Subject: Servo motor for our feed axes

We build feed-axis units for a large machine tool manufacturer. They reopen the price with us every year, so we need a motor of our own that we can still sell into that contract in five years. It is a mid-priced product: cost counts in every choice, but a motor that fails in the field costs us the account. We expect to take 12,000 a year.

What we need is a three-phase AC servo motor of 1.8 kW at 1,500 rpm: 11.5 N m continuous, 28.75 N m peak, and up to 4,500 rpm for short runs. Our drive supplies 220 V, 12 A continuous and 32.2 A peak. It expects the absolute position within one turn over RS-485, from a 5 V supply. The axes are level, so no brake.

The motor bolts to our existing gearboxes and belt drives:
- 130 mm square flange, pilot 110 h7 and 5 mm high, four M8 screws on a 145 mm circle, tightened from behind with a straight 6 mm hex driver
- shaft 22 h6, projecting 55 mm, with a 6 x 6 x 40 key and an M6 thread in its end
- mounting face true to the shaft within 0.1 mm
- our cable plugs couple on M24 x 1.5, four-pole for power and five-pole for the encoder, both on top at the rear

A belt can pull the shaft end with 980 N, with 392 N of thrust. We want 20,000 hours from the bearings at rated speed under that load.

Behind the mounting face there is 210 mm, and above the axis 125 mm without our plugs. One fitter lifts it, so 10 kg at most. It works in coolant spray (IP65) at up to 40 °C, and may be stored at -20 °C.

We assume you have the usual machining, press, winding, painting and assembly shops, and suppliers for castings, forgings, profiles, sheet metal, sintered parts, plastics, rubber and electronics.

The designer's answer:

**What the axis asks of the motor**

11.5 N m at 1,500 rpm is 1.8 kW. The drive gives 12 A, so the motor must make about 1 N m per ampere when hot. The belt pull at the shaft end sizes the front bearing, shaft and flange. The 210 mm behind the mounting face limits the active length.

**Short and wide, with one coil to a tooth**

Torque grows with bore squared times length. I use the full 130 mm frame: a stator 122 mm outside, 81.6 mm in the bore and 84 mm long. A 100 mm body would have a bore of about 63 mm and need 84 x (81.6/63)² = 141 mm of stack. The motor would then be some 239 mm long, which is too much.

Twelve slots and ten poles allow a coil round each tooth. In a six-pole distributed winding, each coil would span 60 degrees, about 52 mm at mid-slot. Here the wire crosses about 15 mm, so the winding heads are short and don't cross.

Each coil has 22 turns of 1.5 mm copper wire, and four coils in series make a phase. With an estimated 1.28 mWb per pole and a winding factor of 0.933, torque per ampere is 1.5 x 5 x 88 x 0.933 x 0.00128 x √2 = 1.11 N m cold. The magnets lose about 0.11% per degree, so some 1.02 is left with them at 100 °C. That is 12.2 N m at 12 A and about 11.9 after drag, against the 11.5 asked. At 32.2 A it is 33 N m before drag and saturation, against the 28.75 asked. Above some 3,150 rpm the drive must weaken the field, so 4,500 rpm is for short runs only. An 80 mm stack would be just short when hot: 12.2 x 80/84 - 0.3 = 11.3 N m. The other 4 mm come out of the room behind the keeper plate and add no length to the motor; the front balance ring turns 2 mm clear of the keeper screws.

**Iron and heat**

A 9.6 mm tooth takes nearly a whole pole's flux: 0.00128 / (0.0096 x 0.084) = 1.59 T. The 5 mm yoke carries half that flux, at 1.53 T. The sheet is M400-50A, 0.5 mm thick, stamped and interlocked in the die. A 0.35 mm sheet would lose less, but takes 240 strokes a stack in place of 168, and the rated point is only 125 Hz.

Copper loss at the rated point is 3 x 12² x 0.197 x 1.39 = 118 W, for 0.197 ohm a phase when cold and copper at about 120 °C. Iron adds an estimated 35 W.

Slot liners, separators and wedges are die-cut polyester film. The end insulators are moulded in PPS-GF40, and varnish bonds the whole. Polyester serves to about 130 °C, so the film sets the winding's limit, not the enamel.

**Magnets that stay on and don't cog**

Ferrite has about a third of the remanence of NdFeB and would need a stack about three times as long. I take crowned N48SH magnets, two rows of ten, bonded to a 72 mm laminated core.

Twelve slots and ten poles cog every 6 degrees, so the rows are offset by 3. One lamination serves both rows: the second pack is turned over.

At 4,500 rpm each 20.7 g magnet pulls outward with about 174 N. A glass-fibre band 0.3 mm thick holds a row at 10 x 174 / (2π x 0.3 x 42) = 22 MPa, of the several hundred that cured tape bears. The rotor is 80 mm across, which leaves a gap of 0.8 mm. Turned aluminium rings at both ends take the balancing. They are 78 mm across, so that they also stop the magnets' outer ends, which are bonded to them. The front row therefore goes on before the second pack, whose ribs would bar its way.

**A profile between two castings**

The body could be one die-cast pot. Over 113.5 mm, 1.5 degrees of draft takes 3 mm, while the barrel wall over the stator is only 3.5 mm. An extruded 6063 housing has no draft. It is sawn, bored and tapped. The flange, rear bracket and encoder cover have bosses, pockets and pedestals, so they are die-cast in A380 and machined only at fits, joint faces and holes. At 12,000 a year the dies are worth having.

The housing is shrunk onto the stator at 170 °C with 0.2 mm of interference. At 100 °C aluminium has outgrown steel by about 0.11 mm. The 0.09 mm left should hold some 630 N m, so no pins are needed. Shrinking opens the rear register by about 0.1 mm, so it is bored to 123.9 and ends at 124.

**Belt pull and bearings**

The bearing centres are 121.5 mm apart, and the shaft end is 70.5 mm ahead of the front one. The front bearing carries 980 x 192 / 121.5 = 1,550 N, the rear 570 N.

Thrust out of the motor adds to the 125 N of the spring behind the rear bearing, 517 N in all, and the front equivalent load is then about 1,820 N. A 6305 (22.5 kN) lasts (22.5/1.82)³ million turns, about 21,000 hours at 1,500 rpm. A 6205 (14 kN) would last about 6,000, so it loses.

The front bearing takes thrust both ways, between a collar and circlip on the shaft and a shoulder and keeper plate in the flange. The rear 6204 slides against a wave spring of 125 N, which takes up the 0.1 mm that the housing outgrows the shaft.

The C45 shaft sees about 43 N m at the keyway's end, some 49 MPa. The circlip groove sees 45 MPa nominal with sharp corners. Even a notch factor of 4 makes that 180, under the 220 or so that turned C45 bears in reversed bending, but that is where a fatigue test should look.

The rear reaction bends the front joint with 570 N x 123.5 mm = 70 N m, about 330 N on each of the two most loaded M5 screws.

**Position without a glass disc**

An optical disc reads more finely, but needs clean air and a closely held gap beside a greased bearing. I use a magnet on the shaft end, 2.5 mm from a round board with an angle sensor. The board sits on a moulded carrier, centred on a turned pilot. It may reach 100 °C, so its chips are 125 °C grades.

**Two leads, two rooms**

Both receptacles stand on pedestals of the rear bracket. The power leads, 2.5 mm², drop into the winding room. Earth has its own M4 screw on bare metal. The encoder lead passes through a silicone sleeve into a separate well behind the bearing wall, away from the phase leads.

The bracket also has a 5 mm shoulder on each side of the pedestals. Each shoulder has a hole of nearly 8 mm, which passes a 6 mm hex driver (6.9 mm over corners) to an upper mounting screw.

**Keeping coolant out**

O-rings of 1.5 mm cord seal flange, housing, bracket and cover; each has 1.2 mm of room, a squeeze of about 20%. Flat gaskets seal the receptacles, and bonded washers the keeper screws. An FKM lip seal runs on a 24 mm step of the shaft.

**Putting a magnetised rotor into its bore**

The stator is wound, varnished and shrunk in. The bracket follows, and the leads are soldered while the bore is empty. The rotor, already carrying its flange, is lowered between centres so that it can't snap to the teeth. Seal, encoder and cover follow, then key, label and dust caps. The encoder can be serviced by taking off the cover; the stator can't be replaced.

**Check against the brief**

The motor can't be released until its hot torque at 12 A is measured, as the 0.4 N m to spare rests on an estimated flux.

- 11.5 N m at 12 A: not shown yet. About 11.9 with the magnets at 100 °C leaves 3% on an estimated flux, and the rows' offset costs 1%; to be tested hot, and the stack lengthened if it falls short. 28.75 N m peak: to be tested, as it depends on saturation. 4,500 rpm: open. The winding's inductance and the current that weakens the field must be worked out, and the buyer asked whether the drive bears some 430 V peak if it trips at that speed. Winding temperature at 40 °C ambient: to be tested.
- 220 V drive, RS-485, 5 V, absolute in one turn: provided for; the board's chips are not drawn, so its circuit has to be designed and its angle accuracy tested.
- Flange, pilot, shaft, key, threads and plugs: met as drawn. The pilot is 109.98 (h7: 109.965 to 110), the shaft 21.99 (h6: 21.987 to 22); the other sizes are those asked.
- Driver access to all four M8 screws: met, 6.9 mm in nearly 8 at the top, and 1.7 mm clear of the bracket at the bottom.
- Mounting face within 0.1 mm: about 0.1 estimated across the 130 mm face with every joint and bearing seat pushed to one side, so there is no margin. The 0.07 mm of play at both spigots must come down, and each motor be tested.
- Bearings, 20,000 hours: fatigue life met by calculation, about 21,000 at the front with the thrust outward; the grease's life in a hot motor is to be tested. The margin is thin and ratings differ between makes, so the 6305 is ordered with a rating of at least 22.5 kN; one of 20.6 kN would last only about 16,000.
- Length 210 mm: met, 182. Height 125 mm above the axis: met, 110.3 over the taller dust cap.
- Mass 10 kg: met, about 9.2 with leads and varnish.
- IP65 and storage at -20 °C: to be tested. The housing wall then bears an estimated 130 MPa, against a yield of about 170.
- 12,000 a year: the processes suit it. Price: not costed; quotes are needed before release.

Weak spots still open: there is no winding thermistor, so the drive must protect the polyester film by its current model. If the buyer can't confirm that it does, a thermistor must be added and read by the encoder board. The rear end reaches 67 mm below the axis, 2 mm beyond the flange; the buyer has to say whether that room is free. The cover uses three sizes of screw, which slows assembly.

design.py (build123d, millimetres) builds the pieces and their assembly, and ends with product, the parts list, where each made piece names the folder of its shop programs. Its other words: bodies: what moves as one, the first standing still; joins: how the copies of a body hold; joints: a tree, each at 0 in the pose drawn; cables: drawn only; order: each copy with the way it comes from, and how far; show: about six seconds of the product at work; stands: false if it is held, hung or bolted down; mounted: what a wall, door or bench holds; in_place: wound, tied or threaded where it sits; carries: the load of its use; yearly: how many are made in a year; spec: the ratings, loads, sizes and flows of such a product; drives: what moves each axis; tolerances: datums, sizes and fits that matter, by piece. Part 1 of 2:

FILE: design.py
"""AC servo motor, 1.8 kW at 1500 rpm, 130 mm flange, twelve slots and ten poles, no brake.

Motor frame: z runs along the shaft from the mounting face to the rear, y is up, x is to the right seen from the rear.
"""
import math

from build123d import *


# Standard faces of the 130 mm class: pilot 110 h7, four M8 on PCD 145, shaft 22 h6 with a DIN 6885 key
FRAME, FRAME_CORNER, FLANGE_T = 130, 10, 13.5
PILOT_D, PILOT_H = 109.98, 5
MOUNT_PCD, MOUNT_D = 145, 9
SHAFT_END_D, SHAFT_OUT, END_THREAD, END_THREAD_DEPTH = 21.99, 55, 6, 18
KEY_W, KEY_L, KEY_Z, KEYWAY_W, KEYWAY_DEPTH = 6, 40, -31, 5.98, 3.5

# Stations along the axis
STACK_Z0, STACK_L = 36, 84
STACK_Z1 = STACK_Z0 + STACK_L
HOUSING_END, BRACKET_END, COVER_END = 127, 168, 182

# Shop sizes
# The dies round those inside corners of the castings that are drawn sharp to R1
STOCK, LEAD, FLOAT, MOULDED_PLAY = 0.5, 0.5, 0.07, 0.25  # machining stock, lead-in chamfer, play of a turned and of a moulded spigot
DRAFT, CORE_DRAFT = 1.5, 2
PITCH = {3: 0.5, 4: 0.7, 5: 0.8, 6: 1.0}
CLEAR = {3: 3.4, 4: 4.5, 5: 5.5}

# Body outline: a round barrel with two crowned side pads, flat pads at top and bottom, and four screw lugs; its run toward the front
BARREL_R, PAD_W, PAD_CROWN = 64.5, 45, 220
LUG_X, LUG_Y, LUG_R = 58.5, 31, 5.2
TIE_SCREWS = [(sx * LUG_X, sy * LUG_Y) for sx, sy in ((1, 1), (-1, 1), (-1, -1), (1, -1))]

# Spigots and their O-rings
REGISTER_D, SPIGOT_L, SPIGOT_BORE_R = 124, 6, 59.5
CORD, GROOVE_W, GROOVE_DEPTH = 1.5, 2.15, 1.17
BODY_RING_D, COVER_RING_D = 121, 98

# Housing
HOUSING_BORE, HOUSING_TAP, REGISTER_L = 120, 14, 6.5
FLUTE_X, FLUTE_W, FLUTE_DEPTH = 18.5, 2.5, 1.5  # two grooves run along the top pad and two along the bottom pad
LABEL_L, LABEL_W, LABEL_T, LABEL_Z = 50, 30, 0.2, 48

# Bearings and shaft seal as bore, outside, width
FRONT_BEARING, FRONT_BEARING_Z = (25, 62, 17), 7
REAR_BEARING, REAR_BEARING_Z = (20, 47, 14), 130
SEAL, SEAL_Z = (24, 40, 7), -4.5
CLIP_GROOVE_D, CLIP_GROOVE_W, CLIP_T = 23.9, 1.3, 1.2  # DIN 471 for a 25 shaft
SEAT_PRESS, SEAT_PLAY = 0.01, 0.02  # k5 on the shaft, H7 in the end pieces

# Front flange
WEB_T, FRONT_HUB_R, SEAL_BOSS_R, PILOT_BORE_R, SHAFT_HOLE_R, SHOULDER_R = 4, 35, 24.5, 51, 15, 27
KEEPER_Z = FRONT_BEARING_Z + FRONT_BEARING[2]
FRONT_HUB_END = KEEPER_Z - 0.15  # the keeper clamps the outer ring even at its least width
KEEPER_T, KEEPER_BORE, KEEPER_D, KEEPER_PCD, KEEPER_LOBE = 4, 55, 73, 73, 4.6
HEAD_BORE_D, HEAD_BORE_DEPTH, SEALING_WASHER = 9.5, 5.5, (4.1, 7.2, 1)
FLANGE_POCKETS = [[(43, 44), (46, 62), (16, 62), (32, 54)], [(50, 38), (62, 38), (62, 46), (44, 43)]]

# Stator
# Stator and rotor sheets are electrical steel M400-50A, annealed and insulated on both faces
LAM_T, STATOR_D, STATOR_BORE = 0.5, 122, 81.6
# The housing goes on at 170 C. Of this interference 0.09 is left at 100 C, which holds 630 N m; its wall bears some 130 MPa at -20 C
SHRINK = 0.2
REGISTER_STRETCH = 0.1  # the shrink fit opens the rear register by this much, so it is bored that much smaller
LAMINATIONS = round(STACK_L / LAM_T)
SLOTS, TOOTH_W, WEDGE_SEAT, SLOT_BACK, SLOT_CORNER, NECK_CORNER = 12, 9.6, 42.5, 56, 0.6, 0.25
SLOT_MOUTH = 3.8  # passes the winder's needle, 3 across
TIP_BACK = WEDGE_SEAT + 0.2
NOTCHES, NOTCH_W, NOTCH_DEPTH = 6, 4, 1.2
STATOR_INTERLOCKS, STATOR_INTERLOCK_D, STATOR_INTERLOCK_PCD, INTERLOCK_H = 6, 2, 110, 0.3  # at the root of every other tooth
FILM = 0.25
LIP_GAP, WEDGE_W = SLOT_MOUTH + 0.2, 11.8  # the wedge laps each of the liner's lips by 3.9
SEPARATOR_W = SLOT_BACK - WEDGE_SEAT - 3 * FILM
INSULATOR_T, INSULATOR_H, INSULATOR_R, INSULATOR_WALL_R = 2.3, 13, 58.6, 57.1  # with the film's edge, 2.5 from wire to iron

# Coils: 22 turns of 1.5 wire, four coils in series and the phases in star
WIRE, ENAMELLED, WIRE_PITCH, FIRST_LEVEL, TAIL = 1.5, 1.57, 1.6, 44.1, 12.5
# The levels of each layer as wound, counted from the bore. The outer layers keep to the wide end of the slot, which leaves the needle a lane of 4 between finished coils
LAYERS = [(6, 5, 4, 3, 2, 1, 0), (0, 1, 2, 3, 4, 5, 6), (6, 5, 4, 3, 2), (4, 5)]
CROSSOVER, OVERLAY = 1.1, 2  # how far a bend stands out where the wire changes layer, and one that lies over such a bend
FIRST_LAYER = TOOTH_W / 2 + FILM + ENAMELLED / 2
COIL_STRAIGHT = STACK_L + 2 * INSULATOR_T

# Rotor: two rows of crowned magnets, set off against each other to cancel cogging
POLES, SKEW, CORE_D, CORE_SEAT_D = 10, 3, 72, 32
MAGNET_T, MAGNET_EDGE, BOND, BAND_T = 3.7, 1.5, 0.02, 0.3
RIB_W, RIB_H, TAB_W, TAB_DEPTH = 1.2, 0.8, 5, 2.5
LIGHTENING, LIGHTENING_D, LIGHTENING_PCD, LIGHTENING_START = 6, 9, 49, 15
ROTOR_INTERLOCKS, ROTOR_INTERLOCK_D = 3, 3
RING_D, RING_T, RING_PRESS, BALANCE_D, BALANCE_PCD = 78, 5, 0.08, 5, 58  # the rings reach over the magnets' ends, and stay inside the band
COLLAR_D, REAR_SHOULDER_D, NECK_D = 36, 26, 12
RING_SEAT_D = CORE_SEAT_D + 1  # the front ring passes freely over the core's seat
STUB_D, STUB_Z, STUB_END, CENTRE_DEPTH = 9, 152, 158, 3

# Rear bracket
RING_R, TOP, BOTTOM, BLOCK_W = 67.3, 73, 67, 43
PLATE_Z, LUG_SEAT_Z = 162, 166
EAR_R, EAR_X = 6.5, 34
SHOULDERS = [[(40, 31), (63, 31), (65, 42), (65, 58.5), (55, 61.5), (50.5, 79), (46, 83.5), (40, 83.5)], [(-40, 31), (-33, 52), (-47, 63), (-57.5, 57.5), (-63, 40), (-63, 31)]]
SHOULDER_Z, SHOULDER_T, DRIVER_HOLE_D = 129.5, 5, 8  # the shoulders stand at the bracket's front, and a straight driver reaches the upper mounting screws through them
DARK_SCREWS = [(-EAR_X, 66), (EAR_X, 66), (-EAR_X, -58.5)]
BRIGHT_SCREWS = [(-36, 51), (EAR_X, -58.5)]
SMALL_SCREW = (41.5, 43)
COVER_TAPS = [(5, 8.8, DARK_SCREWS), (4, 8.8, BRIGHT_SCREWS), (3, 6.5, [SMALL_SCREW])]  # thread, depth, places
WALL_Z, FLOOR_Z, WELL_D, WELL_SEAT_L, REAR_HUB_R, NECK_HOLE_D = 146, 149.5, 101, 6.5, 27.5, 16  # the bracket comes off over the encoder's hub
EARTH_AT, EARTH_Z, EARTH_TAP, EARTH_ANGLE, LUG_T, LUG_REACH, LOCK_WASHER_T = (18.5, 32), 137.5, 7.8, 60, 0.8, 12, 0.5

# Connectors: M24 x 1.5 receptacles on a 34 square flange with four M3 at 26
PEDESTAL_W, PEDESTAL_Z, PEDESTAL_BORE = 34, 145.5, 28
POWER_X, POWER_TOP, SIGNAL_X, SIGNAL_TOP = 26, 87, -14, 82.5
SOCKET_PITCH, SOCKET_FLANGE_T, SOCKET_CORNER, SOCKET_D, SOCKET_H, SOCKET_TAP = 26, 3.5, 4, 24, 17.5, 6.5
GASKET_T, GASKET_FITTED, GASKET_BORE = 1, 0.8, 21
CAP_D, CAP_H, CAP_TOP_T = 26.6, 18.7, 1.5
BEAD_D, BEAD_Z = 23, 7  # a bead in the cap sinks into the thread; in TPE of 70 Shore A it holds 6 to 25 N
LINK_T, LINK_W, SOCKET_WASHER = 0.5, 3, (3.2, 6, 0.4)
INSERT_D, INSERT_DEPTH, CUP_DEPTH = 18, 5, 10
POWER_PINS = [(3.5, -3.5), (-3.5, 3.5), (-3.5, -3.5), (3.5, 3.5)]  # U, V, W, earth
SIGNAL_PINS = [(4.8, 0), (2.5, -4.5), (0, 2), (-2.5, -4.5), (-4.8, 0)]  # 5 V, ground, data A, data B, shield
WIRE_HOLE_D, WIRE_HOLE_Z, LUG_LEAD = 8, 154.5, 17
SLEEVE, SLEEVE_TOP = (6, 8, 15), 62  # bore, outside and length of the sleeve in that hole
# Pockets behind the pedestals as x, y, width, height, floor
BRACKET_POCKETS = [(0, 65.5, 52, 8, 163), (6, 65.3, 12, 7, 157), (SIGNAL_X, 59, 10, 9, 163), (-26, 65.3, 5.5, 7, 158), (-29, 57.5, 6, 6, 157), (34, 56, 10, 6, 157), (20, 63.5, 14, 5.5, 158)]

# Encoder cover
FACE_R, RIM_R, SKIRT_R = 47, 51, 58.5
RIM_Z, ROOF_T = 179.5, 3
EAR_WEB_Z, SKIRT_Z, EAR_Z, TAB_Z, SIDE_PAD_Z, BLOCK_Z = 170.5, 171.5, 172.5, 174, 176.5, 178  # heights of the steps
SIDE_PAD_ANGLE, BLEND = 20, 0.7
LEDGE_W, LEDGE_TOP, ARC_RIB_R = 4, 71, 65.5

# Encoder
CARRIER_Z, CARRIER_PILOT_D, CARRIER_PILOT_H, CARRIER_PCD, CARRIER_BASE_T, CARRIER_TAP, CARRIER_WASHER_T = 150, 36, 2.5, 60, 2, 7, 0.5
CRUSH_RIB_R, CRUSH = 1, 0.03
BOARD_Z, BOARD_D, BOARD_T, POST_PCD, POST_HOLE, POST_HOLE_DEPTH = 164, 50, 1.6, 41, 1.75, 7
BOARD_SCREW_D, BOARD_SCREW_ANGLES, BOARD_PIN_D, BOARD_PIN_ANGLES = 2.4, (45, 135, 225, 315), 2, (0, 105, 255)
HUB_D, HUB_L, HUB_PRESS, SENSOR_MAGNET = 14, 9.5, 0.03, (10, 2.5)
HEADER_X, HEADER_PITCH = -18, 1.25


def polar(radius, angle):
    return radius * math.cos(math.radians(angle)), radius * math.sin(math.radians(angle))


def circle_of(pcd, count, start=0):
    return [polar(pcd / 2, start + 360 * k / count) for k in range(count)]


MOUNT_HOLES = circle_of(MOUNT_PCD, 4, 45)
KEEPER_SCREWS = circle_of(KEEPER_PCD, 4, 45)
CARRIER_SCREWS = circle_of(CARRIER_PCD, 3)
BOARD_SCREWS = [polar(POST_PCD / 2, a) for a in BOARD_SCREW_ANGLES]
BOARD_PINS = [polar(POST_PCD / 2, a) for a in BOARD_PIN_ANGLES]
LIGHTENING_HOLES = circle_of(LIGHTENING_PCD, LIGHTENING, LIGHTENING_START)
STATOR_PEGS = circle_of(STATOR_INTERLOCK_PCD, STATOR_INTERLOCKS)
ROTOR_PEGS = circle_of(LIGHTENING_PCD, ROTOR_INTERLOCKS, LIGHTENING_START + 180 / LIGHTENING)
BALANCE_HOLES = circle_of(BALANCE_PCD, POLES)
SOCKET_SCREWS = [(sx * SOCKET_PITCH / 2, sy * SOCKET_PITCH / 2) for sx, sy in ((1, 1), (-1, 1), (-1, -1), (1, -1))]


def station(z):
    return Plane.XY.offset(z)


def pedestal_top(x, top):
    """The face that a connector stands on; its y points to the front of the motor."""
    return Plane((x, top, PEDESTAL_Z), x_dir=(1, 0, 0), z_dir=(0, 1, 0))


def half_section(*points):
    """A closed outline of (radius, z) to revolve."""
    with BuildSketch(Plane.XZ) as section:
        Polygon(*points, align=None)
    return section.sketch


def drafted_forward(sketch, z, length, angle):
    """The outline at z, drawn toward the front of the motor with draft."""
    with BuildPart() as prism:
        extrude(station(-z) * sketch, amount=length, taper=angle)
        mirror(about=Plane.XY, mode=Mode.REPLACE)
    return prism.part


def inside_corners(sketch):
    """The re-entrant corners of an outline."""
    face, corners = sketch.faces()[0], []
    edges = face.outer_wire().order_edges()
    for before, after in zip([edges[-1], *edges], edges):
        bend = after % 0 - before % 1
        if bend.length > 0.05 and not face.is_inside(after @ 0 + bend.normalized() * 0.05):
            corners.append(sketch.vertices().sort_by_distance(after @ 0)[0])
    return corners


def sector(radius, start, end):
    with BuildSketch() as wedge:
        Polygon((0, 0), polar(2 * radius, start), polar(2 * radius, end), align=None)
        Circle(radius, mode=Mode.INTERSECT)
    return wedge.sketch


def drill_depth(size, depth):
    return depth + 2.5 * PITCH[size]


def tapped_hole(size, depth):
    """A blind tapped hole, from z = 0 down."""
    core, floor = (size - PITCH[size]) / 2, drill_depth(size, depth)
    with BuildPart() as hole:
        revolve(half_section((0, 1), (size / 2, 1), (size / 2, -depth), (core, -depth), (core, -floor), (0, -floor - core * math.tan(math.radians(20)))))
    return hole.part


def spigot_profile(bore_d, root, way):
    """A spigot with its O-ring groove as (radius, z), from the tip to the shoulder at root; it points along way."""
    r, tip, middle = (bore_d - FLOAT) / 2, root + way * SPIGOT_L, root + way * SPIGOT_L / 2
    near, far = middle + way * GROOVE_W / 2, middle - way * GROOVE_W / 2
    return [(r - LEAD, tip), (r, tip - way * LEAD), (r, near), (r - GROOVE_DEPTH, near), (r - GROOVE_DEPTH, far), (r, far), (r, root)]


def spigot_cut(bore_d, root, way):
    """What turning takes off round a spigot and from the joint face."""
    profile = spigot_profile(bore_d, root, way)
    beyond = root + way * (SPIGOT_L + 0.1)
    return half_section((profile[0][0], beyond), *profile, (FRAME, root), (FRAME, beyond))


def crowned_square(side, top, bottom):
    """Four flat arcs that reach so far from the axis."""
    with BuildSketch() as square:
        with Locations((side - PAD_CROWN, 0)):
            Circle(PAD_CROWN)
        for centre in ((PAD_CROWN - side, 0), (0, top - PAD_CROWN), (0, PAD_CROWN - bottom)):
            with Locations(centre):
                Circle(PAD_CROWN, mode=Mode.INTERSECT)
    return square.sketch


def barrel_outline(grow=0.0):
    """The section of housing and bracket; its corners are relieved for the mounting screws."""
    reach = BARREL_R + grow
    with BuildSketch() as outline:
        Rectangle(2 * FRAME, 2 * LUG_Y)
        add(crowned_square(reach, 2 * reach, 2 * reach), mode=Mode.INTERSECT)
        Circle(reach - 0.1)
        Rectangle(PAD_W + 2 * grow, 2 * reach)
        with Locations(*TIE_SCREWS):
            Circle(LUG_R + grow)
        fillet([v for v in outline.vertices() if abs(v.Y) > PAD_W / 2], 1.2)
    return outline.sketch


# ---------------------------------------------------------------- front flange

FLANGE_PILOT = [(PILOT_D / 2 - LEAD, -PILOT_H), (PILOT_D / 2, LEAD - PILOT_H), (PILOT_D / 2, 0)]
FLANGE_SEAL_SEAT = [(SEAL[1] / 2 + LEAD, -PILOT_H), (SEAL[1] / 2, LEAD - PILOT_H), (SEAL[1] / 2, SEAL_Z + SEAL[2]), (SHAFT_HOLE_R, SEAL_Z + SEAL[2]), (SHAFT_HOLE_R, FRONT_BEARING_Z - 2)]
FRONT_SEAT_R = (FRONT_BEARING[1] + SEAT_PLAY) / 2
FLANGE_BEARING_SEAT = [(FRONT_SEAT_R + LEAD, FRONT_HUB_END), (FRONT_SEAT_R, FRONT_HUB_END - LEAD), (FRONT_SEAT_R, FRONT_BEARING_Z), (SHOULDER_R, FRONT_BEARING_Z), (SHOULDER_R, FRONT_BEARING_Z - 2)]


def flange_front_cores():
    """Pockets beside the mounting bosses, and the cored leads of the screw holes."""
    with BuildPart() as cores:
        with BuildSketch(station(-STOCK)) as pockets:
            for corners in FLANGE_POCKETS:
                Polygon(*corners, align=None)
            fillet(pockets.vertices(), 1.5)
            with PolarLocations(MOUNT_PCD / 2 + MOUNT_D + 1, 1, 45):
                SlotOverall(12, 4, rotation=90)
            with Locations((FRAME / 2 - 4.7, LUG_Y - HEAD_BORE_D - 0.5)):
                Circle(2.2)
        extrude(amount=FLANGE_T + STOCK - WEB_T, taper=3)
        mirror(about=Plane.YZ)
        mirror(about=Plane.XZ)
        for places, d, end in ((MOUNT_HOLES, MOUNT_D, FLANGE_T + STOCK), (TIE_SCREWS, CLEAR[5], FLANGE_T + STOCK), (TIE_SCREWS, HEAD_BORE_D, HEAD_BORE_DEPTH - STOCK),
                               (KEEPER_SCREWS, CLEAR[4], KEEPER_Z / 2)):
            with BuildSketch(station(-STOCK)):
                with Locations(*places):
                    Circle(d / 2 - 0.25)
            extrude(amount=end + STOCK, taper=CORE_DRAFT)
    return cores.part


def flange_casting():
    hub_end, spigot_end = FRONT_HUB_END + STOCK, FLANGE_T + SPIGOT_L
    with BuildPart() as casting:
        with BuildSketch() as square:
            RectangleRounded(FRAME, FRAME, FRAME_CORNER)
        extrude(amount=FLANGE_T + STOCK, taper=DRAFT)
        extrude(square.sketch, amount=-STOCK, taper=DRAFT)
        revolve(half_section((0, -PILOT_H), (PILOT_D / 2 + 0.4, -PILOT_H), (PILOT_D / 2 + 0.6, 0), (REGISTER_D / 2 + 0.6, FLANGE_T), (REGISTER_D / 2 + 0.4, spigot_end), (0, spigot_end)))
        # Cored from both sides down to the web
        revolve(half_section((SEAL_BOSS_R, -PILOT_H), (SEAL_BOSS_R + 0.5, 0), (PILOT_BORE_R - 0.5, 0), (PILOT_BORE_R, -PILOT_H)), mode=Mode.SUBTRACT)
        revolve(half_section((0, WEB_T), (SPIGOT_BORE_R - 2, WEB_T), (SPIGOT_BORE_R - 0.6, WEB_T + 1.5), (SPIGOT_BORE_R, spigot_end), (0, spigot_end)), mode=Mode.SUBTRACT)
        # Bearing hub, the keeper's bosses and their ribs
        revolve(half_section((0, WEB_T), (FRONT_HUB_R + 2, WEB_T), (FRONT_HUB_R + 0.7, WEB_T + 1.5), (FRONT_HUB_R, hub_end), (0, hub_end)))
        with BuildSketch(station(WEB_T)):
            with Locations(*KEEPER_SCREWS):
                Circle(KEEPER_LOBE + 0.4)
        extrude(amount=hub_end - WEB_T, taper=CORE_DRAFT)
        with BuildSketch(station(WEB_T)):
            with PolarLocations((FRONT_HUB_R + SPIGOT_BORE_R) / 2, 4):
                Rectangle(SPIGOT_BORE_R - FRONT_HUB_R + 2, 3.6)
        extrude(amount=8, taper=3)
        with BuildSketch():
            with PolarLocations((SEAL_BOSS_R + PILOT_BORE_R) / 2, 8, 22.5):
                Rectangle(PILOT_BORE_R - SEAL_BOSS_R + 2, 3)
        extrude(amount=-3, taper=6)
        add(flange_front_cores(), mode=Mode.SUBTRACT)
        # Seal and bearing seats; the skin between them takes the sprue
        revolve(half_section((0, -PILOT_H), (SEAL[1] / 2 - 0.3, -PILOT_H), (SEAL[1] / 2 - 0.7, SEAL_Z + SEAL[2] - STOCK), (0, SEAL_Z + SEAL[2] - STOCK)), mode=Mode.SUBTRACT)
        revolve(half_section((0, hub_end), (FRONT_SEAT_R - 0.25, hub_end), (FRONT_SEAT_R - 0.8, FRONT_BEARING_Z + STOCK), (SHOULDER_R - 0.4, FRONT_BEARING_Z + STOCK),
                             (SHOULDER_R - 0.7, FRONT_BEARING_Z - 2 + STOCK), (0, FRONT_BEARING_Z - 2 + STOCK)), mode=Mode.SUBTRACT)
    return casting.part


def make_front_flange():
    with BuildPart() as flange:
        add(flange_casting())
        revolve(half_section(*FLANGE_PILOT, (FRAME, 0), (FRAME, -PILOT_H)), mode=Mode.SUBTRACT)
        revolve(spigot_cut(REGISTER_D, FLANGE_T, 1), mode=Mode.SUBTRACT)
        revolve(half_section((0, -PILOT_H), *FLANGE_SEAL_SEAT, *FLANGE_BEARING_SEAT[::-1], (SPIGOT_BORE_R, FRONT_HUB_END), (SPIGOT_BORE_R, KEEPER_Z + 1), (0, KEEPER_Z + 1)), mode=Mode.SUBTRACT)
        with BuildSketch():
            with Locations(*MOUNT_HOLES):
                Circle(MOUNT_D / 2)
            with Locations(*TIE_SCREWS):
                Circle(CLEAR[5] / 2)
            with Locations(*KEEPER_SCREWS):
                Circle(CLEAR[4] / 2)
        extrude(amount=KEEPER_Z, mode=Mode.SUBTRACT)
        with BuildSketch():
            with Locations(*TIE_SCREWS):
                Circle(HEAD_BORE_D / 2)
        extrude(amount=HEAD_BORE_DEPTH, mode=Mode.SUBTRACT)
    return flange.part


def keeper_outline():
    with BuildSketch() as outline:
        Circle(KEEPER_D / 2)
        with Locations(*KEEPER_SCREWS):
            Circle(KEEPER_LOBE)
        fillet(outline.vertices().filter_by(lambda v: abs(math.hypot(v.X, v.Y) - KEEPER_D / 2) < 0.01), 4)
    return outline.sketch


def make_keeper_plate():
    with BuildPart() as keeper:
        with BuildSketch():
            add(keeper_outline())
            Circle(KEEPER_BORE / 2, mode=Mode.SUBTRACT)
            with Locations(*KEEPER_SCREWS):
                Circle(2, mode=Mode.SUBTRACT)  # M4
        extrude(amount=KEEPER_T)
    return keeper.part


# ---------------------------------------------------------------- housing and stator

# Seat and rear register have their sizes before shrinking; with the stator in, the bracket's spigot is a slip fit
STATOR_SEAT_R, REAR_REGISTER_R = (STATOR_D - SHRINK) / 2, (REGISTER_D - REGISTER_STRETCH) / 2
HOUSING_FRONT_BORE = [(REGISTER_D / 2 + LEAD, FLANGE_T), (REGISTER_D / 2, FLANGE_T + 2 * LEAD), (REGISTER_D / 2, FLANGE_T + REGISTER_L), (HOUSING_BORE / 2, FLANGE_T + REGISTER_L)]
HOUSING_REAR_BORE = [(REAR_REGISTER_R + LEAD, HOUSING_END), (REAR_REGISTER_R, HOUSING_END - 2 * LEAD), (REAR_REGISTER_R, HOUSING_END - REGISTER_L), (STATOR_SEAT_R + 0.3, HOUSING_END - REGISTER_L),
                     (STATOR_SEAT_R, STACK_Z1), (STATOR_SEAT_R, STACK_Z0), (HOUSING_BORE / 2, STACK_Z0)]


def housing_outline():
    with BuildSketch() as outline:
        add(barrel_outline())
        with GridLocations(2 * FLUTE_X, 2 * BARREL_R, 2, 2):
            RectangleRounded(FLUTE_W, 2 * FLUTE_DEPTH, 0.8, mode=Mode.SUBTRACT)
        fillet(outline.vertices().filter_by(lambda v: abs(abs(v.X) - FLUTE_X) < FLUTE_W / 2 + 0.1 and abs(v.Y) > BARREL_R - 0.1), 0.5)
    return outline.sketch


def make_housing():
    with BuildPart() as housing:
        extrude(station(FLANGE_T) * housing_outline(), amount=HOUSING_END - FLANGE_T)
        revolve(half_section((0, FLANGE_T), *HOUSING_FRONT_BORE, *HOUSING_REAR_BORE[::-1], (0, HOUSING_END)), mode=Mode.SUBTRACT)
        with Locations(station(HOUSING_END), Plane((0, 0, FLANGE_T), x_dir=(1, 0, 0), z_dir=(0, 0, -1))):
            with Locations(*TIE_SCREWS):
                add(tapped_hole(5, HOUSING_TAP), mode=Mode.SUBTRACT)
    return housing.part


def slot_side(along):
    """Half the width of a slot, so far out along its centre line."""
    half = math.pi / SLOTS
    return along * math.tan(half) - TOOTH_W / 2 / math.cos(half)


def slot_corners():
    """One side of a slot whose centre line is x: the lip of the tooth tip, the corner behind it, the corner at the yoke."""
    return [(WEDGE_SEAT, SLOT_MOUTH / 2), (WEDGE_SEAT, slot_side(WEDGE_SEAT)), (SLOT_BACK, slot_side(SLOT_BACK))]


def slot_outline():
    side = [(STATOR_BORE / 2 - 1, SLOT_MOUTH / 2), *slot_corners()]
    with BuildSketch() as slot:
        Polygon(*[(x, -y) for x, y in side], *side[::-1], align=None)
        fillet(slot.vertices().filter_by(lambda v: abs(v.Y) > SLOT_MOUTH).group_by(Axis.X)[0], NECK_CORNER)
        fillet(slot.vertices().group_by(Axis.X)[-1], SLOT_CORNER)
    return slot.sketch


def interlocks(places, d, z):
    """Half-sheared pegs, which lock each sheet into the pits of the next."""
    with BuildPart() as pegs:
        with BuildSketch(station(z)):
            with Locations(*places):
                Circle(d / 2)
        extrude(amount=INTERLOCK_H)
    return pegs.part


def make_stator_lamination():
    with BuildPart() as lamination:
        with BuildSketch():
            Circle(STATOR_D / 2)
            Circle(STATOR_BORE / 2, mode=Mode.SUBTRACT)
            with PolarLocations(0, SLOTS, 180 / SLOTS):
                add(slot_outline(), mode=Mode.SUBTRACT)
            # Notches clock the stack on the winder and on the shrinking fixture
            with PolarLocations(STATOR_D / 2, NOTCHES, 90):
                RectangleRounded(2 * NOTCH_DEPTH, NOTCH_W, 0.5, mode=Mode.SUBTRACT)
        extrude(amount=LAM_T)
        # The last sheet's pegs stand in the hollow saddles of the end insulator
        add(interlocks(STATOR_PEGS, STATOR_INTERLOCK_D, LAM_T))
        add(interlocks(STATOR_PEGS, STATOR_INTERLOCK_D, 0), mode=Mode.SUBTRACT)
    return lamination.part


def make_slot_liner():
    """It lines the whole slot; its two lips turn in behind the tooth tips."""
    with BuildPart() as liner:
        with BuildSketch() as section:
            Polygon(*[(x, side * slot_side(x)) for x, side in ((WEDGE_SEAT, -1), (SLOT_BACK, -1), (SLOT_BACK, 1), (WEDGE_SEAT, 1))], align=None)
            fillet(section.vertices(), SLOT_CORNER)
            offset(amount=-FILM, kind=Kind.INTERSECTION, mode=Mode.SUBTRACT)
            with Locations((WEDGE_SEAT, 0)):
                Rectangle(4 * FILM, LIP_GAP, mode=Mode.SUBTRACT)
        extrude(amount=COIL_STRAIGHT)
    return liner.part


def slot_strip(width):
    with BuildPart() as strip:
        with BuildSketch():
            Rectangle(width, COIL_STRAIGHT)
        extrude(amount=FILM)
    return strip.part


def make_phase_separator():
    """It parts the two coils of a slot, and keeps the wedge down."""
    return slot_strip(SEPARATOR_W)


def make_slot_wedge():
    """It lies between the coils and the liner's lips, and closes the slot."""
    return slot_strip(WEDGE_W)


def tooth_saddle():
    """A round saddle for the wire, cored from below, and the cheek that keeps the wire off the bore."""
    with BuildPart() as saddle:
        with BuildSketch(Plane.YZ.offset(TIP_BACK - 0.5)):
            with Locations((0, INSULATOR_T + FILM)):
                Circle(TOOTH_W / 2)
                Rectangle(2 * TOOTH_W, TOOTH_W, align=(Align.CENTER, Align.MAX), mode=Mode.SUBTRACT)
                Rectangle(TOOTH_W, FILM, align=(Align.CENTER, Align.MAX))
        extrude(amount=INSULATOR_WALL_R - TIP_BACK + 0.9)
        with BuildSketch(station(INSULATOR_T)):
            side = [(TIP_BACK - 0.1, TOOTH_W / 2), (TIP_BACK - 1.2, 9), (TIP_BACK - 4, 8.3)]
            Polygon(*[(x, -y) for x, y in side[::-1]], *side, align=None)
            Circle(STATOR_BORE / 2 + 0.5, mode=Mode.SUBTRACT)
        extrude(amount=INSULATOR_H - INSULATOR_T, taper=1)
    return saddle.part


def saddle_pockets():
    with BuildPart() as pockets:
        with BuildSketch():
            with PolarLocations((TIP_BACK + INSULATOR_WALL_R) / 2, SLOTS):
                RectangleRounded(INSULATOR_WALL_R - TIP_BACK - 0.6, TOOTH_W - 2.6, 1.5)
        extrude(amount=INSULATOR_T + 3, taper=12)
    return pockets.part


def make_end_insulator():
    wall = INSULATOR_WALL_R
    with BuildPart() as insulator:
        with BuildSketch():
            Circle(INSULATOR_R)
            Circle(STATOR_BORE / 2 + 0.4, mode=Mode.SUBTRACT)
            with PolarLocations(0, SLOTS, 180 / SLOTS):
                add(slot_outline(), mode=Mode.SUBTRACT)
        extrude(amount=INSULATOR_T)
        revolve(half_section((wall, INSULATOR_T), (INSULATOR_R, INSULATOR_T), (INSULATOR_R - 0.2, INSULATOR_H), (wall + 0.2, INSULATOR_H)))
        with PolarLocations(0, SLOTS):
            add(tooth_saddle())
        add(saddle_pockets(), mode=Mode.SUBTRACT)
    return insulator.part


def coil_places():
    """The straight legs of a coil in the order in which they are wound, as (level, layer, side). No turn lies over the first or the last, which end in the tails."""
    turns = [(level, layer, side) for layer, levels in enumerate(LAYERS) for level in levels for side in (1, -1)]
    return [(LAYERS[0][0] + 1, 0, -1), *turns, (LAYERS[-1][-1] + 1, len(LAYERS) - 1, 1)]


def coil_legs():
    """Those legs as (out along the tooth, aside from it)."""
    return [(FIRST_LEVEL + level * WIRE_PITCH, side * (FIRST_LAYER + layer * WIRE_PITCH)) for level, layer, side in coil_places()]


def leg_ends():
    """The z of the first tail, of each bend and of the last tail. The wire changes level and layer in the front head."""
    layers, half = [layer for _, layer, _ in coil_places()], COIL_STRAIGHT / 2
    ends = [half + TAIL]
    for before, here, there in zip([0, *layers[::2]], layers[::2], layers[1::2]):
        lift = OVERLAY if before != here or there == layers[-1] else CROSSOVER if here != there else 0
        ends += [-half - lift, half]
    return [*ends[:-1], half + TAIL]


def make_coil():
    legs, ends = coil_legs(), leg_ends()
    with BuildPart() as coil:
        with BuildLine():
            for here, there, start, end in zip(legs, legs[1:] + [None], ends, ends[1:]):
                Line((*here, start), (*here, end))
                if there:
                    TangentArc((*here, end), (*there, end), tangent=(0, 0, end - start))
        with BuildSketch(Plane((*legs[0], ends[0]))):
            Circle(ENAMELLED / 2)
        sweep()
    return coil.part


def make_rating_label():
    with BuildPart() as label:
        with BuildSketch():
            RectangleRounded(LABEL_W, LABEL_L, 2)
        extrude(amount=LABEL_T)
    return label.part


# ---------------------------------------------------------------- rotor

COLLAR_END, CORE_SEAT_END = STACK_Z0 - RING_T, STACK_Z1 + RING_T + LEAD
JOURNAL_END = REAR_BEARING_Z + REAR_BEARING[2] + LEAD
# Each step of the shaft as diameter and the z at which it ends
SHAFT_STEPS = [(SHAFT_END_D, -PILOT_H - 1), (SEAL[0], FRONT_BEARING_Z - 4), (FRONT_BEARING[0] + SEAT_PRESS, KEEPER_Z), (COLLAR_D, COLLAR_END), (RING_SEAT_D, STACK_Z0 - 0.2),
               (CORE_SEAT_D, CORE_SEAT_END), (REAR_SHOULDER_D, REAR_BEARING_Z), (REAR_BEARING[0] + SEAT_PRESS, JOURNAL_END), (NECK_D, STUB_Z), (STUB_D, STUB_END)]


def shaft_profile():
    """The outside of the shaft as (radius, z), with a lead-in at every step."""
    points, start, lead = [], -SHAFT_OUT, 0.4
    for d, end in SHAFT_STEPS:
        r = d / 2
        if points and 0 < r - points[-1][0] < 2 * lead:
            points += [(r, start + 2 * lead)]
        elif points and 0 < points[-1][0] - r < lead:
            points[-1] = (r, start)
        else:
            points += [(r - lead, start), (r, start + lead)] if start <= KEEPER_Z else [(r, start)]
        points += [(r, end - lead), (r - lead, end)] if end >= COLLAR_END else [(r, end)]
        start = end
    return points


def make_shaft():
    with BuildPart() as shaft:
        revolve(half_section((0, -SHAFT_OUT), *shaft_profile(), (CENTRE_DEPTH * math.tan(math.radians(30)), STUB_END), (0, STUB_END - CENTRE_DEPTH)))
        with BuildSketch(station(FRONT_BEARING_Z - CLIP_GROOVE_W)):
            Circle(COLLAR_D / 2)
            Circle(CLIP_GROOVE_D / 2, mode=Mode.SUBTRACT)
        extrude(amount=CLIP_GROOVE_W, mode=Mode.SUBTRACT)
        with Locations(Plane((0, 0, -SHAFT_OUT), z_dir=(0, 0, -1))):
            add(tapped_hole(END_THREAD, END_THREAD_DEPTH), mode=Mode.SUBTRACT)
        with BuildSketch(Plane((0, SHAFT_END_D / 2 - KEYWAY_DEPTH, KEY_Z), x_dir=(0, 0, 1), z_dir=(0, 1, 0))):
            SlotOverall(KEY_L, KEYWAY_W)  # P9
        extrude(amount=KEY_W, mode=Mode.SUBTRACT)
        # The laminations' tabs run in this keyway
        with BuildSketch(Plane((0, CORE_SEAT_D / 2 - TAB_DEPTH, 0), x_dir=(0, 0, 1), z_dir=(0, 1, 0))):
            with Locations(((STACK_Z0 + REAR_BEARING_Z) / 2, 0)):
                SlotCenterToCenter(REAR_BEARING_Z - STACK_Z0, TAB_W)
        extrude(amount=TAB_W, mode=Mode.SUBTRACT)
    return shaft.part


def rotor_outline():
    """The ribs part the magnets; they stand half the skew off the key, so that a lamination turned over gives the second row."""
    with BuildSketch() as outline:
        Circle(CORE_D / 2)
        with PolarLocations(CORE_D / 2, POLES, 90 + SKEW / 2):
            RectangleRounded(2 * RIB_H, RIB_W, 0.3)
    return outline.sketch


def rotor_bore():
    with BuildSketch() as bore:
        Circle(CORE_SEAT_D / 2 + BOND)
        with Locations((0, CORE_SEAT_D / 2)):
            RectangleRounded(TAB_W - 0.06, 2 * (TAB_DEPTH - 0.3), 0.4, mode=Mode.SUBTRACT)
    return bore.sketch


def make_rotor_lamination():
    with BuildPart() as lamination:
        with BuildSketch():
            add(rotor_outline())
            add(rotor_bore(), mode=Mode.SUBTRACT)
            with Locations(*LIGHTENING_HOLES):
                Circle(LIGHTENING_D / 2, mode=Mode.SUBTRACT)
        extrude(amount=LAM_T)
        # The pegs of a pack's last sheet stand in the other pack's lightening holes
        add(interlocks(ROTOR_PEGS, ROTOR_INTERLOCK_D, LAM_T))
        add(interlocks(ROTOR_PEGS, ROTOR_INTERLOCK_D, 0), mode=Mode.SUBTRACT)
    return lamination.part


def make_rotor_magnet():
    seat, half = CORE_D / 2 + BOND, 180 / POLES - 1.1
    with BuildPart() as magnet:
        with BuildSketch():
            with BuildLine():
                under = ThreePointArc(polar(seat, -half), (seat, 0), polar(seat, half))
                crown = ThreePointArc(polar(seat + MAGNET_EDGE, -half), (CORE_D / 2 + MAGNET_T, 0), polar(seat + MAGNET_EDGE, half))
                Line(under @ 0, crown @ 0)
                Line(under @ 1, crown @ 1)
            make_face()
        extrude(amount=STACK_L / 2)
    return magnet.part


def tube(bore, outside, length):
    with BuildPart() as ring:
        with BuildSketch():
            Circle(outside / 2)
            Circle(bore / 2, mode=Mode.SUBTRACT)
        extrude(amount=length)
    return ring.part


def make_rotor_band():
    return tube(CORE_D + 2 * MAGNET_T, CORE_D + 2 * (MAGNET_T + BAND_T), STACK_L)


def balance_ring(seat_d):
    with BuildPart() as ring:
        add(tube(seat_d - RING_PRESS, RING_D, RING_T))
        chamfer(ring.edges().filter_by(GeomType.CIRCLE).group_by(Axis.Z)[-1], LEAD)
        with Locations(station(RING_T)):
            with Locations(*BALANCE_HOLES):
                Hole(BALANCE_D / 2)
    return ring.part


def make_front_balance_ring():
    return balance_ring(RING_SEAT_D)


def make_balance_ring():
    return balance_ring(CORE_SEAT_D)


# ---------------------------------------------------------------- rear bracket

REAR_SEAT_R = (REAR_BEARING[1] + SEAT_PLAY) / 2
BRACKET_BEARING_SEAT = [(REAR_SEAT_R + LEAD, REAR_BEARING_Z), (REAR_SEAT_R, REAR_BEARING_Z + LEAD), (REAR_SEAT_R, WALL_Z), (NECK_HOLE_D / 2, WALL_Z)]
BRACKET_WELL = [(WELL_D / 2 + LEAD, BRACKET_END), (WELL_D / 2, BRACKET_END - 2 * LEAD), (WELL_D / 2, BRACKET_END - WELL_SEAT_L)]
BRACKET_CARRIER_SEAT = [(CARRIER_PILOT_D / 2 - LEAD, CARRIER_Z + CARRIER_PILOT_H), (CARRIER_PILOT_D / 2, CARRIER_Z + CARRIER_PILOT_H - LEAD), (CARRIER_PILOT_D / 2, CARRIER_Z), (CARRIER_PCD / 2 + 6, CARRIER_Z)]
PEDESTALS = [(POWER_X, POWER_TOP), (SIGNAL_X, SIGNAL_TOP)]


def rear_outline():
    """The ring, pads and screw ears of the bracket's rear face."""
    with BuildSketch() as outline:
        Circle(RING_R)
        Rectangle(PAD_W, FRAME * 0.6, align=(Align.CENTER, Align.MAX))
        add(crowned_square(FRAME / 2, 2 * TOP, BOTTOM), mode=Mode.INTERSECT)
        add(ear_outline())
        fillet(inside_corners(outline), 0.8)
    return outline.sketch


def ear_outline():
    with BuildSketch() as ears:
        for x, y in DARK_SCREWS[::2]:
            with Locations((0, y)):
                SlotCenterToCenter(2 * EAR_X, 2 * EAR_R)
            with Locations((0, y - math.copysign(EAR_R, y))):
                Rectangle(2 * (EAR_X + EAR_R), 2 * EAR_R)
        with Locations(BRIGHT_SCREWS[0]):
            Circle(EAR_R + 1.3)
    return ears.sketch


def shoulder_back():
    """The shoulders' rear face, which leans forward for the slide's draft."""
    return Plane((0, LUG_Y, SHOULDER_Z + SHOULDER_T), x_dir=(1, 0, 0), z_dir=(0, *polar(1, 90 - DRAFT)))


def shoulders():
    """A web on each side of the pedestals, with the driver's way to a mounting screw."""
    with BuildPart() as webs:
        with BuildSketch(mode=Mode.PRIVATE) as outline:
            for corners in SHOULDERS:
                Polygon(*corners, align=None)
            fillet(outline.vertices().filter_by(lambda v: v.Y > LUG_Y), 4)
        add(drafted_forward(outline.sketch, SHOULDER_Z + SHOULDER_T, SHOULDER_T, 3))
        split(bisect_by=shoulder_back(), keep=Keep.BOTTOM)
        with BuildSketch(station(SHOULDER_Z)):
            with Locations(*MOUNT_HOLES[:2]):
                Circle(DRIVER_HOLE_D / 2 + 0.15)
        extrude(amount=SHOULDER_T, taper=CORE_DRAFT, mode=Mode.SUBTRACT)
    return webs.part


def bracket_outside():
    face, back = HOUSING_END - STOCK, BRACKET_END + STOCK
    with BuildPart() as outside:
        loft([station(face) * barrel_outline(-0.25), station(PLATE_Z) * barrel_outline(0.25)], ruled=True)
        revolve(half_section((0, HOUSING_END - SPIGOT_L), (REGISTER_D / 2 + 0.4, HOUSING_END - SPIGOT_L), (REGISTER_D / 2 + 0.6, HOUSING_END), (0, HOUSING_END)))
        add(shoulders())
        # Rear plate
        with BuildSketch(mode=Mode.PRIVATE) as plate:
            Rectangle(2 * FRAME, 2 * LUG_Y)
            add(crowned_square(FRAME / 2, 2 * TOP, BOTTOM), mode=Mode.INTERSECT)
            add(rear_outline())
            # Its upper corners reach out to the driver's way
            with PolarLocations(0, 2, 0, 180):
                add(sector((MOUNT_PCD - DRIVER_HOLE_D) / 2, 30, 60))
            with Locations(*TIE_SCREWS):
                Circle(LUG_R + 0.5)
            fillet(inside_corners(plate), 1.2)
        add(drafted_forward(plate.sketch, LUG_SEAT_Z, LUG_SEAT_Z - PLATE_Z, CORE_DRAFT))
        with BuildSketch(station(LUG_SEAT_Z)):
            add(rear_outline())
            with Locations(*TIE_SCREWS):
                Circle(LUG_R + 1, mode=Mode.SUBTRACT)
        extrude(amount=back - LUG_SEAT_Z, taper=6)
        # Bosses for the cover's screws
        with BuildSketch(station(PLATE_Z)):
            with Locations(DARK_SCREWS[2], *BRIGHT_SCREWS):
                Circle(5)
            with Locations((DARK_SCREWS[0][0] + 2, DARK_SCREWS[0][1] - 6)):
                RectangleRounded(14, 22, 5)
        extrude(amount=-8, taper=3)
        # Pedestals, and the bridge that ties them to the plate
        for (x, top), corner in zip(PEDESTALS, (SOCKET_CORNER, SOCKET_CORNER + 2)):
            with BuildSketch(pedestal_top(x, top + STOCK)):
                RectangleRounded(PEDESTAL_W, PEDESTAL_W, corner)
            extrude(amount=40 - top, taper=-1.2)
        with BuildSketch(pedestal_top((POWER_X + SIGNAL_X) / 2, TOP - 1.5)):
            with Locations((0, PEDESTAL_Z - PLATE_Z + 2)):
                Rectangle(POWER_X - SIGNAL_X + PEDESTAL_W - 1, 8)
        extrude(amount=45 - TOP, taper=-1.2)
    return outside.part


def lug_leads(z, way):
    """Cored leads for the long holes through the lugs."""
    with BuildPart() as leads:
        with BuildSketch(station(z)):
            with Locations(*TIE_SCREWS):
                Circle(CLEAR[5] / 2 - 0.15)
        extrude(amount=way * LUG_LEAD, taper=CORE_DRAFT)
    return leads.part


def winding_room():
    """The hollow at the front, which reaches back round the encoder's well."""
    front, hub_end = HOUSING_END - SPIGOT_L, REAR_BEARING_Z - STOCK
    with BuildPart() as room:
        revolve(half_section((0, front), (SPIGOT_BORE_R, front), (SPIGOT_BORE_R - 1.1, PLATE_Z), (SPIGOT_BORE_R - 2.1, PLATE_Z + 1), (WELL_D / 2 + 4.4, PLATE_Z + 1), (WELL_D / 2 + 3.4, PLATE_Z),
                             (WELL_D / 2 + 2.8, WALL_Z + 1.5), (WELL_D / 2 + 1.3, WALL_Z), (REAR_HUB_R + 2, WALL_Z), (REAR_HUB_R + 0.6, WALL_Z - 1.5), (REAR_HUB_R, hub_end),
                             (REAR_SEAT_R - 0.25, hub_end), (REAR_SEAT_R - 0.8, WALL_Z - STOCK), (0, WALL_Z - STOCK)))
        with BuildSketch(station(WALL_Z + 1)):
            with Locations(*CARRIER_SCREWS):
                Circle(3.7)
            with Locations(EARTH_AT):
                Circle(4.8)
        extrude(amount=EARTH_Z - WALL_Z - 1, taper=3, mode=Mode.SUBTRACT)
        # Bosses for two of the cover's screws, and the tower that takes the encoder's lead past the windings
        with BuildSketch(station(PLATE_Z + 1)):
            for x, y in (SMALL_SCREW, BRIGHT_SCREWS[0]):
                with PolarLocations(WELL_D / 2 + 6, 1, math.degrees(math.atan2(y, x))):
                    Rectangle(12, 8)
        extrude(amount=-9, taper=3, mode=Mode.SUBTRACT)
        with BuildSketch(station(PLATE_Z + 1)):
            with Locations((SIGNAL_X, WELL_D / 2 + 3)):
                Rectangle(WIRE_HOLE_D + 7, 16)
        extrude(amount=WALL_Z + 1.5 - PLATE_Z - 1, taper=CORE_DRAFT, mode=Mode.SUBTRACT)
        add(lug_leads(HOUSING_END - STOCK, 1))
    return room.part

def encoder_room():
    """The well at the rear, and the pockets that core out the metal behind the pedestals."""
    back, pilot = BRACKET_END + STOCK, CARRIER_PILOT_D / 2
    with BuildPart() as room:
        revolve(half_section((0, back), (WELL_D / 2 - 0.3, back), (WELL_D / 2 - 0.9, FLOOR_Z + 1), (WELL_D / 2 - 1.9, FLOOR_Z), (CARRIER_PCD / 2 + 5, FLOOR_Z), (CARRIER_PCD / 2 + 4, CARRIER_Z + STOCK),
                             (pilot + 0.7, CARRIER_Z + STOCK), (pilot + 0.4, CARRIER_Z + CARRIER_PILOT_H), (pilot - 3, CARRIER_Z + CARRIER_PILOT_H), (pilot - 3.5, FLOOR_Z), (0, FLOOR_Z)))
        add(lug_leads(LUG_SEAT_Z, -1))
        for size, _, places in COVER_TAPS[:2]:
            with BuildSketch(station(back)):
                with Locations(*places):
                    Circle((size - PITCH[size]) / 2 - 0.1)
            extrude(amount=-1.8 * size, taper=CORE_DRAFT)
        for x, y, width, height, floor in BRACKET_POCKETS:
            with BuildSketch(station(back)):
                with Locations((x, y)):
                    RectangleRounded(width, height, 2.5)
            extrude(amount=floor - back, taper=3)
    return room.part


def lead_ways():
    """The pedestals' hollows: the power leads drop into the winding room, the encoder's lead into the well."""
    with BuildPart() as ways:
        with BuildSketch(pedestal_top(SIGNAL_X, SIGNAL_TOP + STOCK)):
            Circle(PEDESTAL_BORE / 2)
        extrude(amount=-30, taper=CORE_DRAFT)
        Cylinder(SPIGOT_BORE_R + 3.5, 2 * COVER_END, mode=Mode.SUBTRACT)
        with BuildSketch(pedestal_top(POWER_X, POWER_TOP + STOCK)):
            Circle(PEDESTAL_BORE / 2 + 0.3)
        extrude(amount=-48, taper=CORE_DRAFT)
        # A ledge leaves metal round the end of the cover's screw
        with BuildSketch(pedestal_top(POWER_X, TOP - 2)):
            with Locations((0, PEDESTAL_Z - WIRE_HOLE_Z)):
                Rectangle(PEDESTAL_W, PEDESTAL_W, align=(Align.CENTER, Align.MAX))
        extrude(amount=-34, taper=-DRAFT, mode=Mode.SUBTRACT)
        Cylinder(SPIGOT_BORE_R - 3, 2 * COVER_END, mode=Mode.SUBTRACT)
        with BuildSketch(pedestal_top(SIGNAL_X, BARREL_R)):
            with Locations((0, PEDESTAL_Z - WIRE_HOLE_Z)):
                Circle(WIRE_HOLE_D / 2)
        extrude(amount=-20, taper=CORE_DRAFT)
    return ways.part


def bracket_casting():
    with BuildPart() as casting:
        add(bracket_outside())
        for room in (winding_room(), encoder_room(), lead_ways()):
            add(room, mode=Mode.SUBTRACT)
    return casting.part


def make_rear_bracket():
    with BuildPart() as bracket:
        add(bracket_casting())
        revolve(spigot_cut(REGISTER_D, HOUSING_END, -1), mode=Mode.SUBTRACT)
        revolve(half_section((0, HOUSING_END), (REAR_HUB_R + 1, HOUSING_END), (REAR_HUB_R + 1, REAR_BEARING_Z), *BRACKET_BEARING_SEAT, (NECK_HOLE_D / 2, CARRIER_Z), (0, CARRIER_Z)), mode=Mode.SUBTRACT)
        revolve(half_section((0, BRACKET_END + 1), (FRAME, BRACKET_END + 1), (FRAME, BRACKET_END), *BRACKET_WELL, (0, BRACKET_END - WELL_SEAT_L)), mode=Mode.SUBTRACT)
        revolve(half_section(*BRACKET_CARRIER_SEAT, (CARRIER_PCD / 2 + 6, CARRIER_Z + CARRIER_PILOT_H)), mode=Mode.SUBTRACT)
        with Locations(station(LUG_SEAT_Z)):
            with Locations(*TIE_SCREWS):
                Hole(CLEAR[5] / 2)
        for z, size, depth, places in (*((BRACKET_END, *tap) for tap in COVER_TAPS), (CARRIER_Z, 3, CARRIER_TAP, CARRIER_SCREWS)):
            with Locations(*[(x, y, z) for x, y in places]):
                add(tapped_hole(size, depth), mode=Mode.SUBTRACT)
        with Locations(Plane((*EARTH_AT, EARTH_Z), z_dir=(0, 0, -1))):
            add(tapped_hole(4, EARTH_TAP), mode=Mode.SUBTRACT)
        for x, top in PEDESTALS:
            with BuildSketch(pedestal_top(x, top)):
                Rectangle(PEDESTAL_W + 2, PEDESTAL_W + 2)
            extrude(amount=2 * STOCK, mode=Mode.SUBTRACT)
            with Locations(pedestal_top(x, top)):
                with Locations(*SOCKET_SCREWS):
                    add(tapped_hole(3, SOCKET_TAP), mode=Mode.SUBTRACT)
    return bracket.part


# ---------------------------------------------------------------- encoder cover

COVER_HOLES = [(CLEAR[size], place) for size, _, places in COVER_TAPS for place in places]


def cover_hollow():
    """The inside of the cap, the pockets under block and pads, and the cored screw holes."""
    face, tip = BRACKET_END - STOCK, BRACKET_END - SPIGOT_L
    with BuildPart() as hollow:
        revolve(half_section((0, tip), (FACE_R, tip), (FACE_R - 0.6, COVER_END - ROOF_T - 1.5), (FACE_R - 2, COVER_END - ROOF_T), (0, COVER_END - ROOF_T)))
        with BuildSketch(station(face)):
            with Locations((0, (TOP - BOTTOM) / 2)):
                Rectangle(BLOCK_W - 6, TOP + BOTTOM - 8)
            Circle(RIM_R + 4, mode=Mode.SUBTRACT)
        extrude(amount=BLOCK_Z - ROOF_T - face, taper=4)
        with BuildSketch(station(face)):
            with PolarLocations(0, 2):
                add(sector(SKIRT_R - 1.5, 3 - SIDE_PAD_ANGLE, SIDE_PAD_ANGLE - 3))
            Circle(RIM_R + 2, mode=Mode.SUBTRACT)
        extrude(amount=SIDE_PAD_Z - ROOF_T - face, taper=4)
        for d, (x, y) in COVER_HOLES:
            with Locations((x, y, face)):
                Cone(d / 2 + 0.4, d / 2, EAR_Z - face, align=(Align.CENTER, Align.CENTER, Align.MIN))
    return hollow.part


def cover_step(outline, top, taper):
    """A drafted step on the cover, with its top edges blended."""
    face = BRACKET_END - STOCK
    with BuildPart() as step:
        extrude(station(face) * outline.sketch, amount=top - face, taper=taper)
        fillet(step.edges().group_by(Axis.Z)[-1], BLEND)
    return step.part


def cover_casting():
    face, tip = BRACKET_END - STOCK, BRACKET_END - SPIGOT_L
    with BuildPart() as casting:
        with BuildSketch(Plane.XZ) as section:
            Polygon((0, tip), (WELL_D / 2 + 0.4, tip), (WELL_D / 2 + 0.6, face), (SKIRT_R, face), (SKIRT_R - 0.4, SKIRT_Z), (RIM_R + 0.4, SKIRT_Z), (RIM_R, RIM_Z - 0.8), (RIM_R - 0.5, RIM_Z),
                    (FACE_R + 0.4, COVER_END - 0.6), (FACE_R, COVER_END), (0, COVER_END), align=None)
            fillet(section.vertices().filter_by(lambda v: v.Y == SKIRT_Z), BLEND)
        revolve()
        with BuildSketch(station(face)):
            add(ear_outline())
        extrude(amount=EAR_WEB_Z - face, taper=5)
        with BuildSketch(mode=Mode.PRIVATE) as ears:
            with Locations(*DARK_SCREWS, BRIGHT_SCREWS[1]):
                Circle(EAR_R - 0.3)
            with Locations(BRIGHT_SCREWS[0]):
                Circle(EAR_R + 1)
            with Locations(SMALL_SCREW):
                Circle(4.2)
        add(cover_step(ears, EAR_Z, 3))
        # Side pads in two steps
        with BuildSketch(mode=Mode.PRIVATE) as pads:
            with PolarLocations(0, 2):
                add(sector(FRAME, -SIDE_PAD_ANGLE, SIDE_PAD_ANGLE))
            add(crowned_square(FRAME / 2 - 0.2, TOP, TOP), mode=Mode.INTERSECT)
            Rectangle(FRAME / 2, FRAME, mode=Mode.SUBTRACT)
            fillet(pads.vertices(), 1.5)
        add(cover_step(pads, EAR_Z, 5))
        inner = SIDE_PAD_ANGLE - 1
        for start, end, radius, top in ((-inner, inner, SKIRT_R + 0.7, SIDE_PAD_Z), (180 - inner, 180 + inner, SKIRT_R + 0.7, SIDE_PAD_Z),
                                        (50, 67, SKIRT_R + 1.5, TAB_Z), (219, 240, SKIRT_R + 0.7, TAB_Z), (306, 334, SKIRT_R + 0.7, TAB_Z - 1)):
            with BuildSketch(mode=Mode.PRIVATE) as tab:
                add(sector(radius, start, end))
                Circle(FACE_R - 2, mode=Mode.SUBTRACT)
                fillet(tab.vertices(), 1.8)
            add(cover_step(tab, top, 5))
        # A low pad between the small screw and the right side pad, and a curved rib under the upper right ear
        for start, end, inside, outside, top in ((SIDE_PAD_ANGLE + 3, 39, RIM_R + 3, SKIRT_R + 1.5, EAR_Z + 0.5), (57, 73, ARC_RIB_R - 2.6, ARC_RIB_R, EAR_Z - 0.5)):
            with BuildSketch(mode=Mode.PRIVATE) as arc:
                add(sector(outside, start, end))
                Circle(inside, mode=Mode.SUBTRACT)
                fillet(arc.vertices(), 1.2)
            add(cover_step(arc, top, 3))
        # Top block with its ledges and its wing, and the bottom pad
        with BuildSketch(mode=Mode.PRIVATE) as ledges:
            with Locations((0, LEDGE_TOP)):
                RectangleRounded(BLOCK_W + 1 + 2 * LEDGE_W, LEDGE_TOP - SKIRT_R - 1, 1.5, align=(Align.CENTER, Align.MAX))
        add(cover_step(ledges, TAB_Z - 0.5, 3))
        with BuildSketch(mode=Mode.PRIVATE) as block:
            Rectangle(BLOCK_W + 1, TOP, align=(Align.CENTER, Align.MIN))
            add(sector(BARREL_R, 100, 116.5))
            Circle(RIM_R + 1, mode=Mode.SUBTRACT)
            fillet(block.vertices(), 1.5)
        add(cover_step(block, BLOCK_Z, 3))
        with BuildSketch(station(face)):
            add(sector(RIM_R + 5, 68, 115))
            Circle(FACE_R - 2, mode=Mode.SUBTRACT)
        extrude(amount=TAB_Z + 1.5 - face, taper=3)
        with BuildSketch(mode=Mode.PRIVATE) as foot:
            with Locations((0, -FRAME / 3)):
                Rectangle(PAD_W, FRAME / 2, align=(Align.CENTER, Align.MAX))
            add(crowned_square(FRAME, TOP, BOTTOM), mode=Mode.INTERSECT)
            fillet(foot.vertices(), 1.5)
        add(cover_step(foot, BLOCK_Z, 3))
        add(cover_hollow(), mode=Mode.SUBTRACT)
        # The seam of the top block, and the small cast recesses round the rim
        with BuildSketch(Plane((0, RIM_R, BLOCK_Z), x_dir=(1, 0, 0), z_dir=(0, 1, 0))):
            Polygon((-0.5, 0), (0.5, 0), (0, 0.5), align=None)
        extrude(amount=TOP - RIM_R, mode=Mode.SUBTRACT)
        for angle, z, radius in ((57, TAB_Z, 3), (232, TAB_Z, 2), (299, SKIRT_Z, 2.2), (317, TAB_Z - 1, 2.5), (134, SKIRT_Z, 2), (244, SKIRT_Z, 1.6)):
            with BuildSketch(station(z)):
                with Locations(polar(RIM_R + 4, angle)):
                    Circle(radius)
            extrude(amount=-1, taper=15, mode=Mode.SUBTRACT)
        with BuildSketch(station(SKIRT_Z)):
            with PolarLocations(RIM_R + 4, 1, 147):
                SlotOverall(12, 2.6, rotation=90)
        extrude(amount=-1, taper=15, mode=Mode.SUBTRACT)
    return casting.part


def make_encoder_cover():
    with BuildPart() as cover:
        add(cover_casting())
        revolve(spigot_cut(WELL_D, BRACKET_END, -1), mode=Mode.SUBTRACT)
    return cover.part


# ---------------------------------------------------------------- encoder

HUB_BORE_R, HUB_POCKET_R = (STUB_D - HUB_PRESS) / 2, SENSOR_MAGNET[0] / 2 + BOND
HUB_BORE = [(HUB_POCKET_R + 0.2, HUB_L), (HUB_POCKET_R, HUB_L - 0.2), (HUB_POCKET_R, HUB_L - SENSOR_MAGNET[1]), (HUB_BORE_R, HUB_L - SENSOR_MAGNET[1]), (HUB_BORE_R, 0.3), (HUB_BORE_R + 0.3, 0)]


def make_encoder_hub():
    with BuildPart() as hub:
        revolve(half_section(*HUB_BORE, (HUB_D / 2, 0), (HUB_D / 2, HUB_L - 0.3), (HUB_D / 2 - 0.3, HUB_L)))
    return hub.part


def board_post(width, height):
    """A round post, tied to the carrier's wall on its +x side."""
    with BuildPart() as post:
        with BuildSketch(station(CARRIER_BASE_T)):
            Circle(width / 2)
            Rectangle(2.8, width, align=(Align.MIN, Align.CENTER))
        extrude(amount=height - CARRIER_BASE_T, taper=0.7)
    return post.part
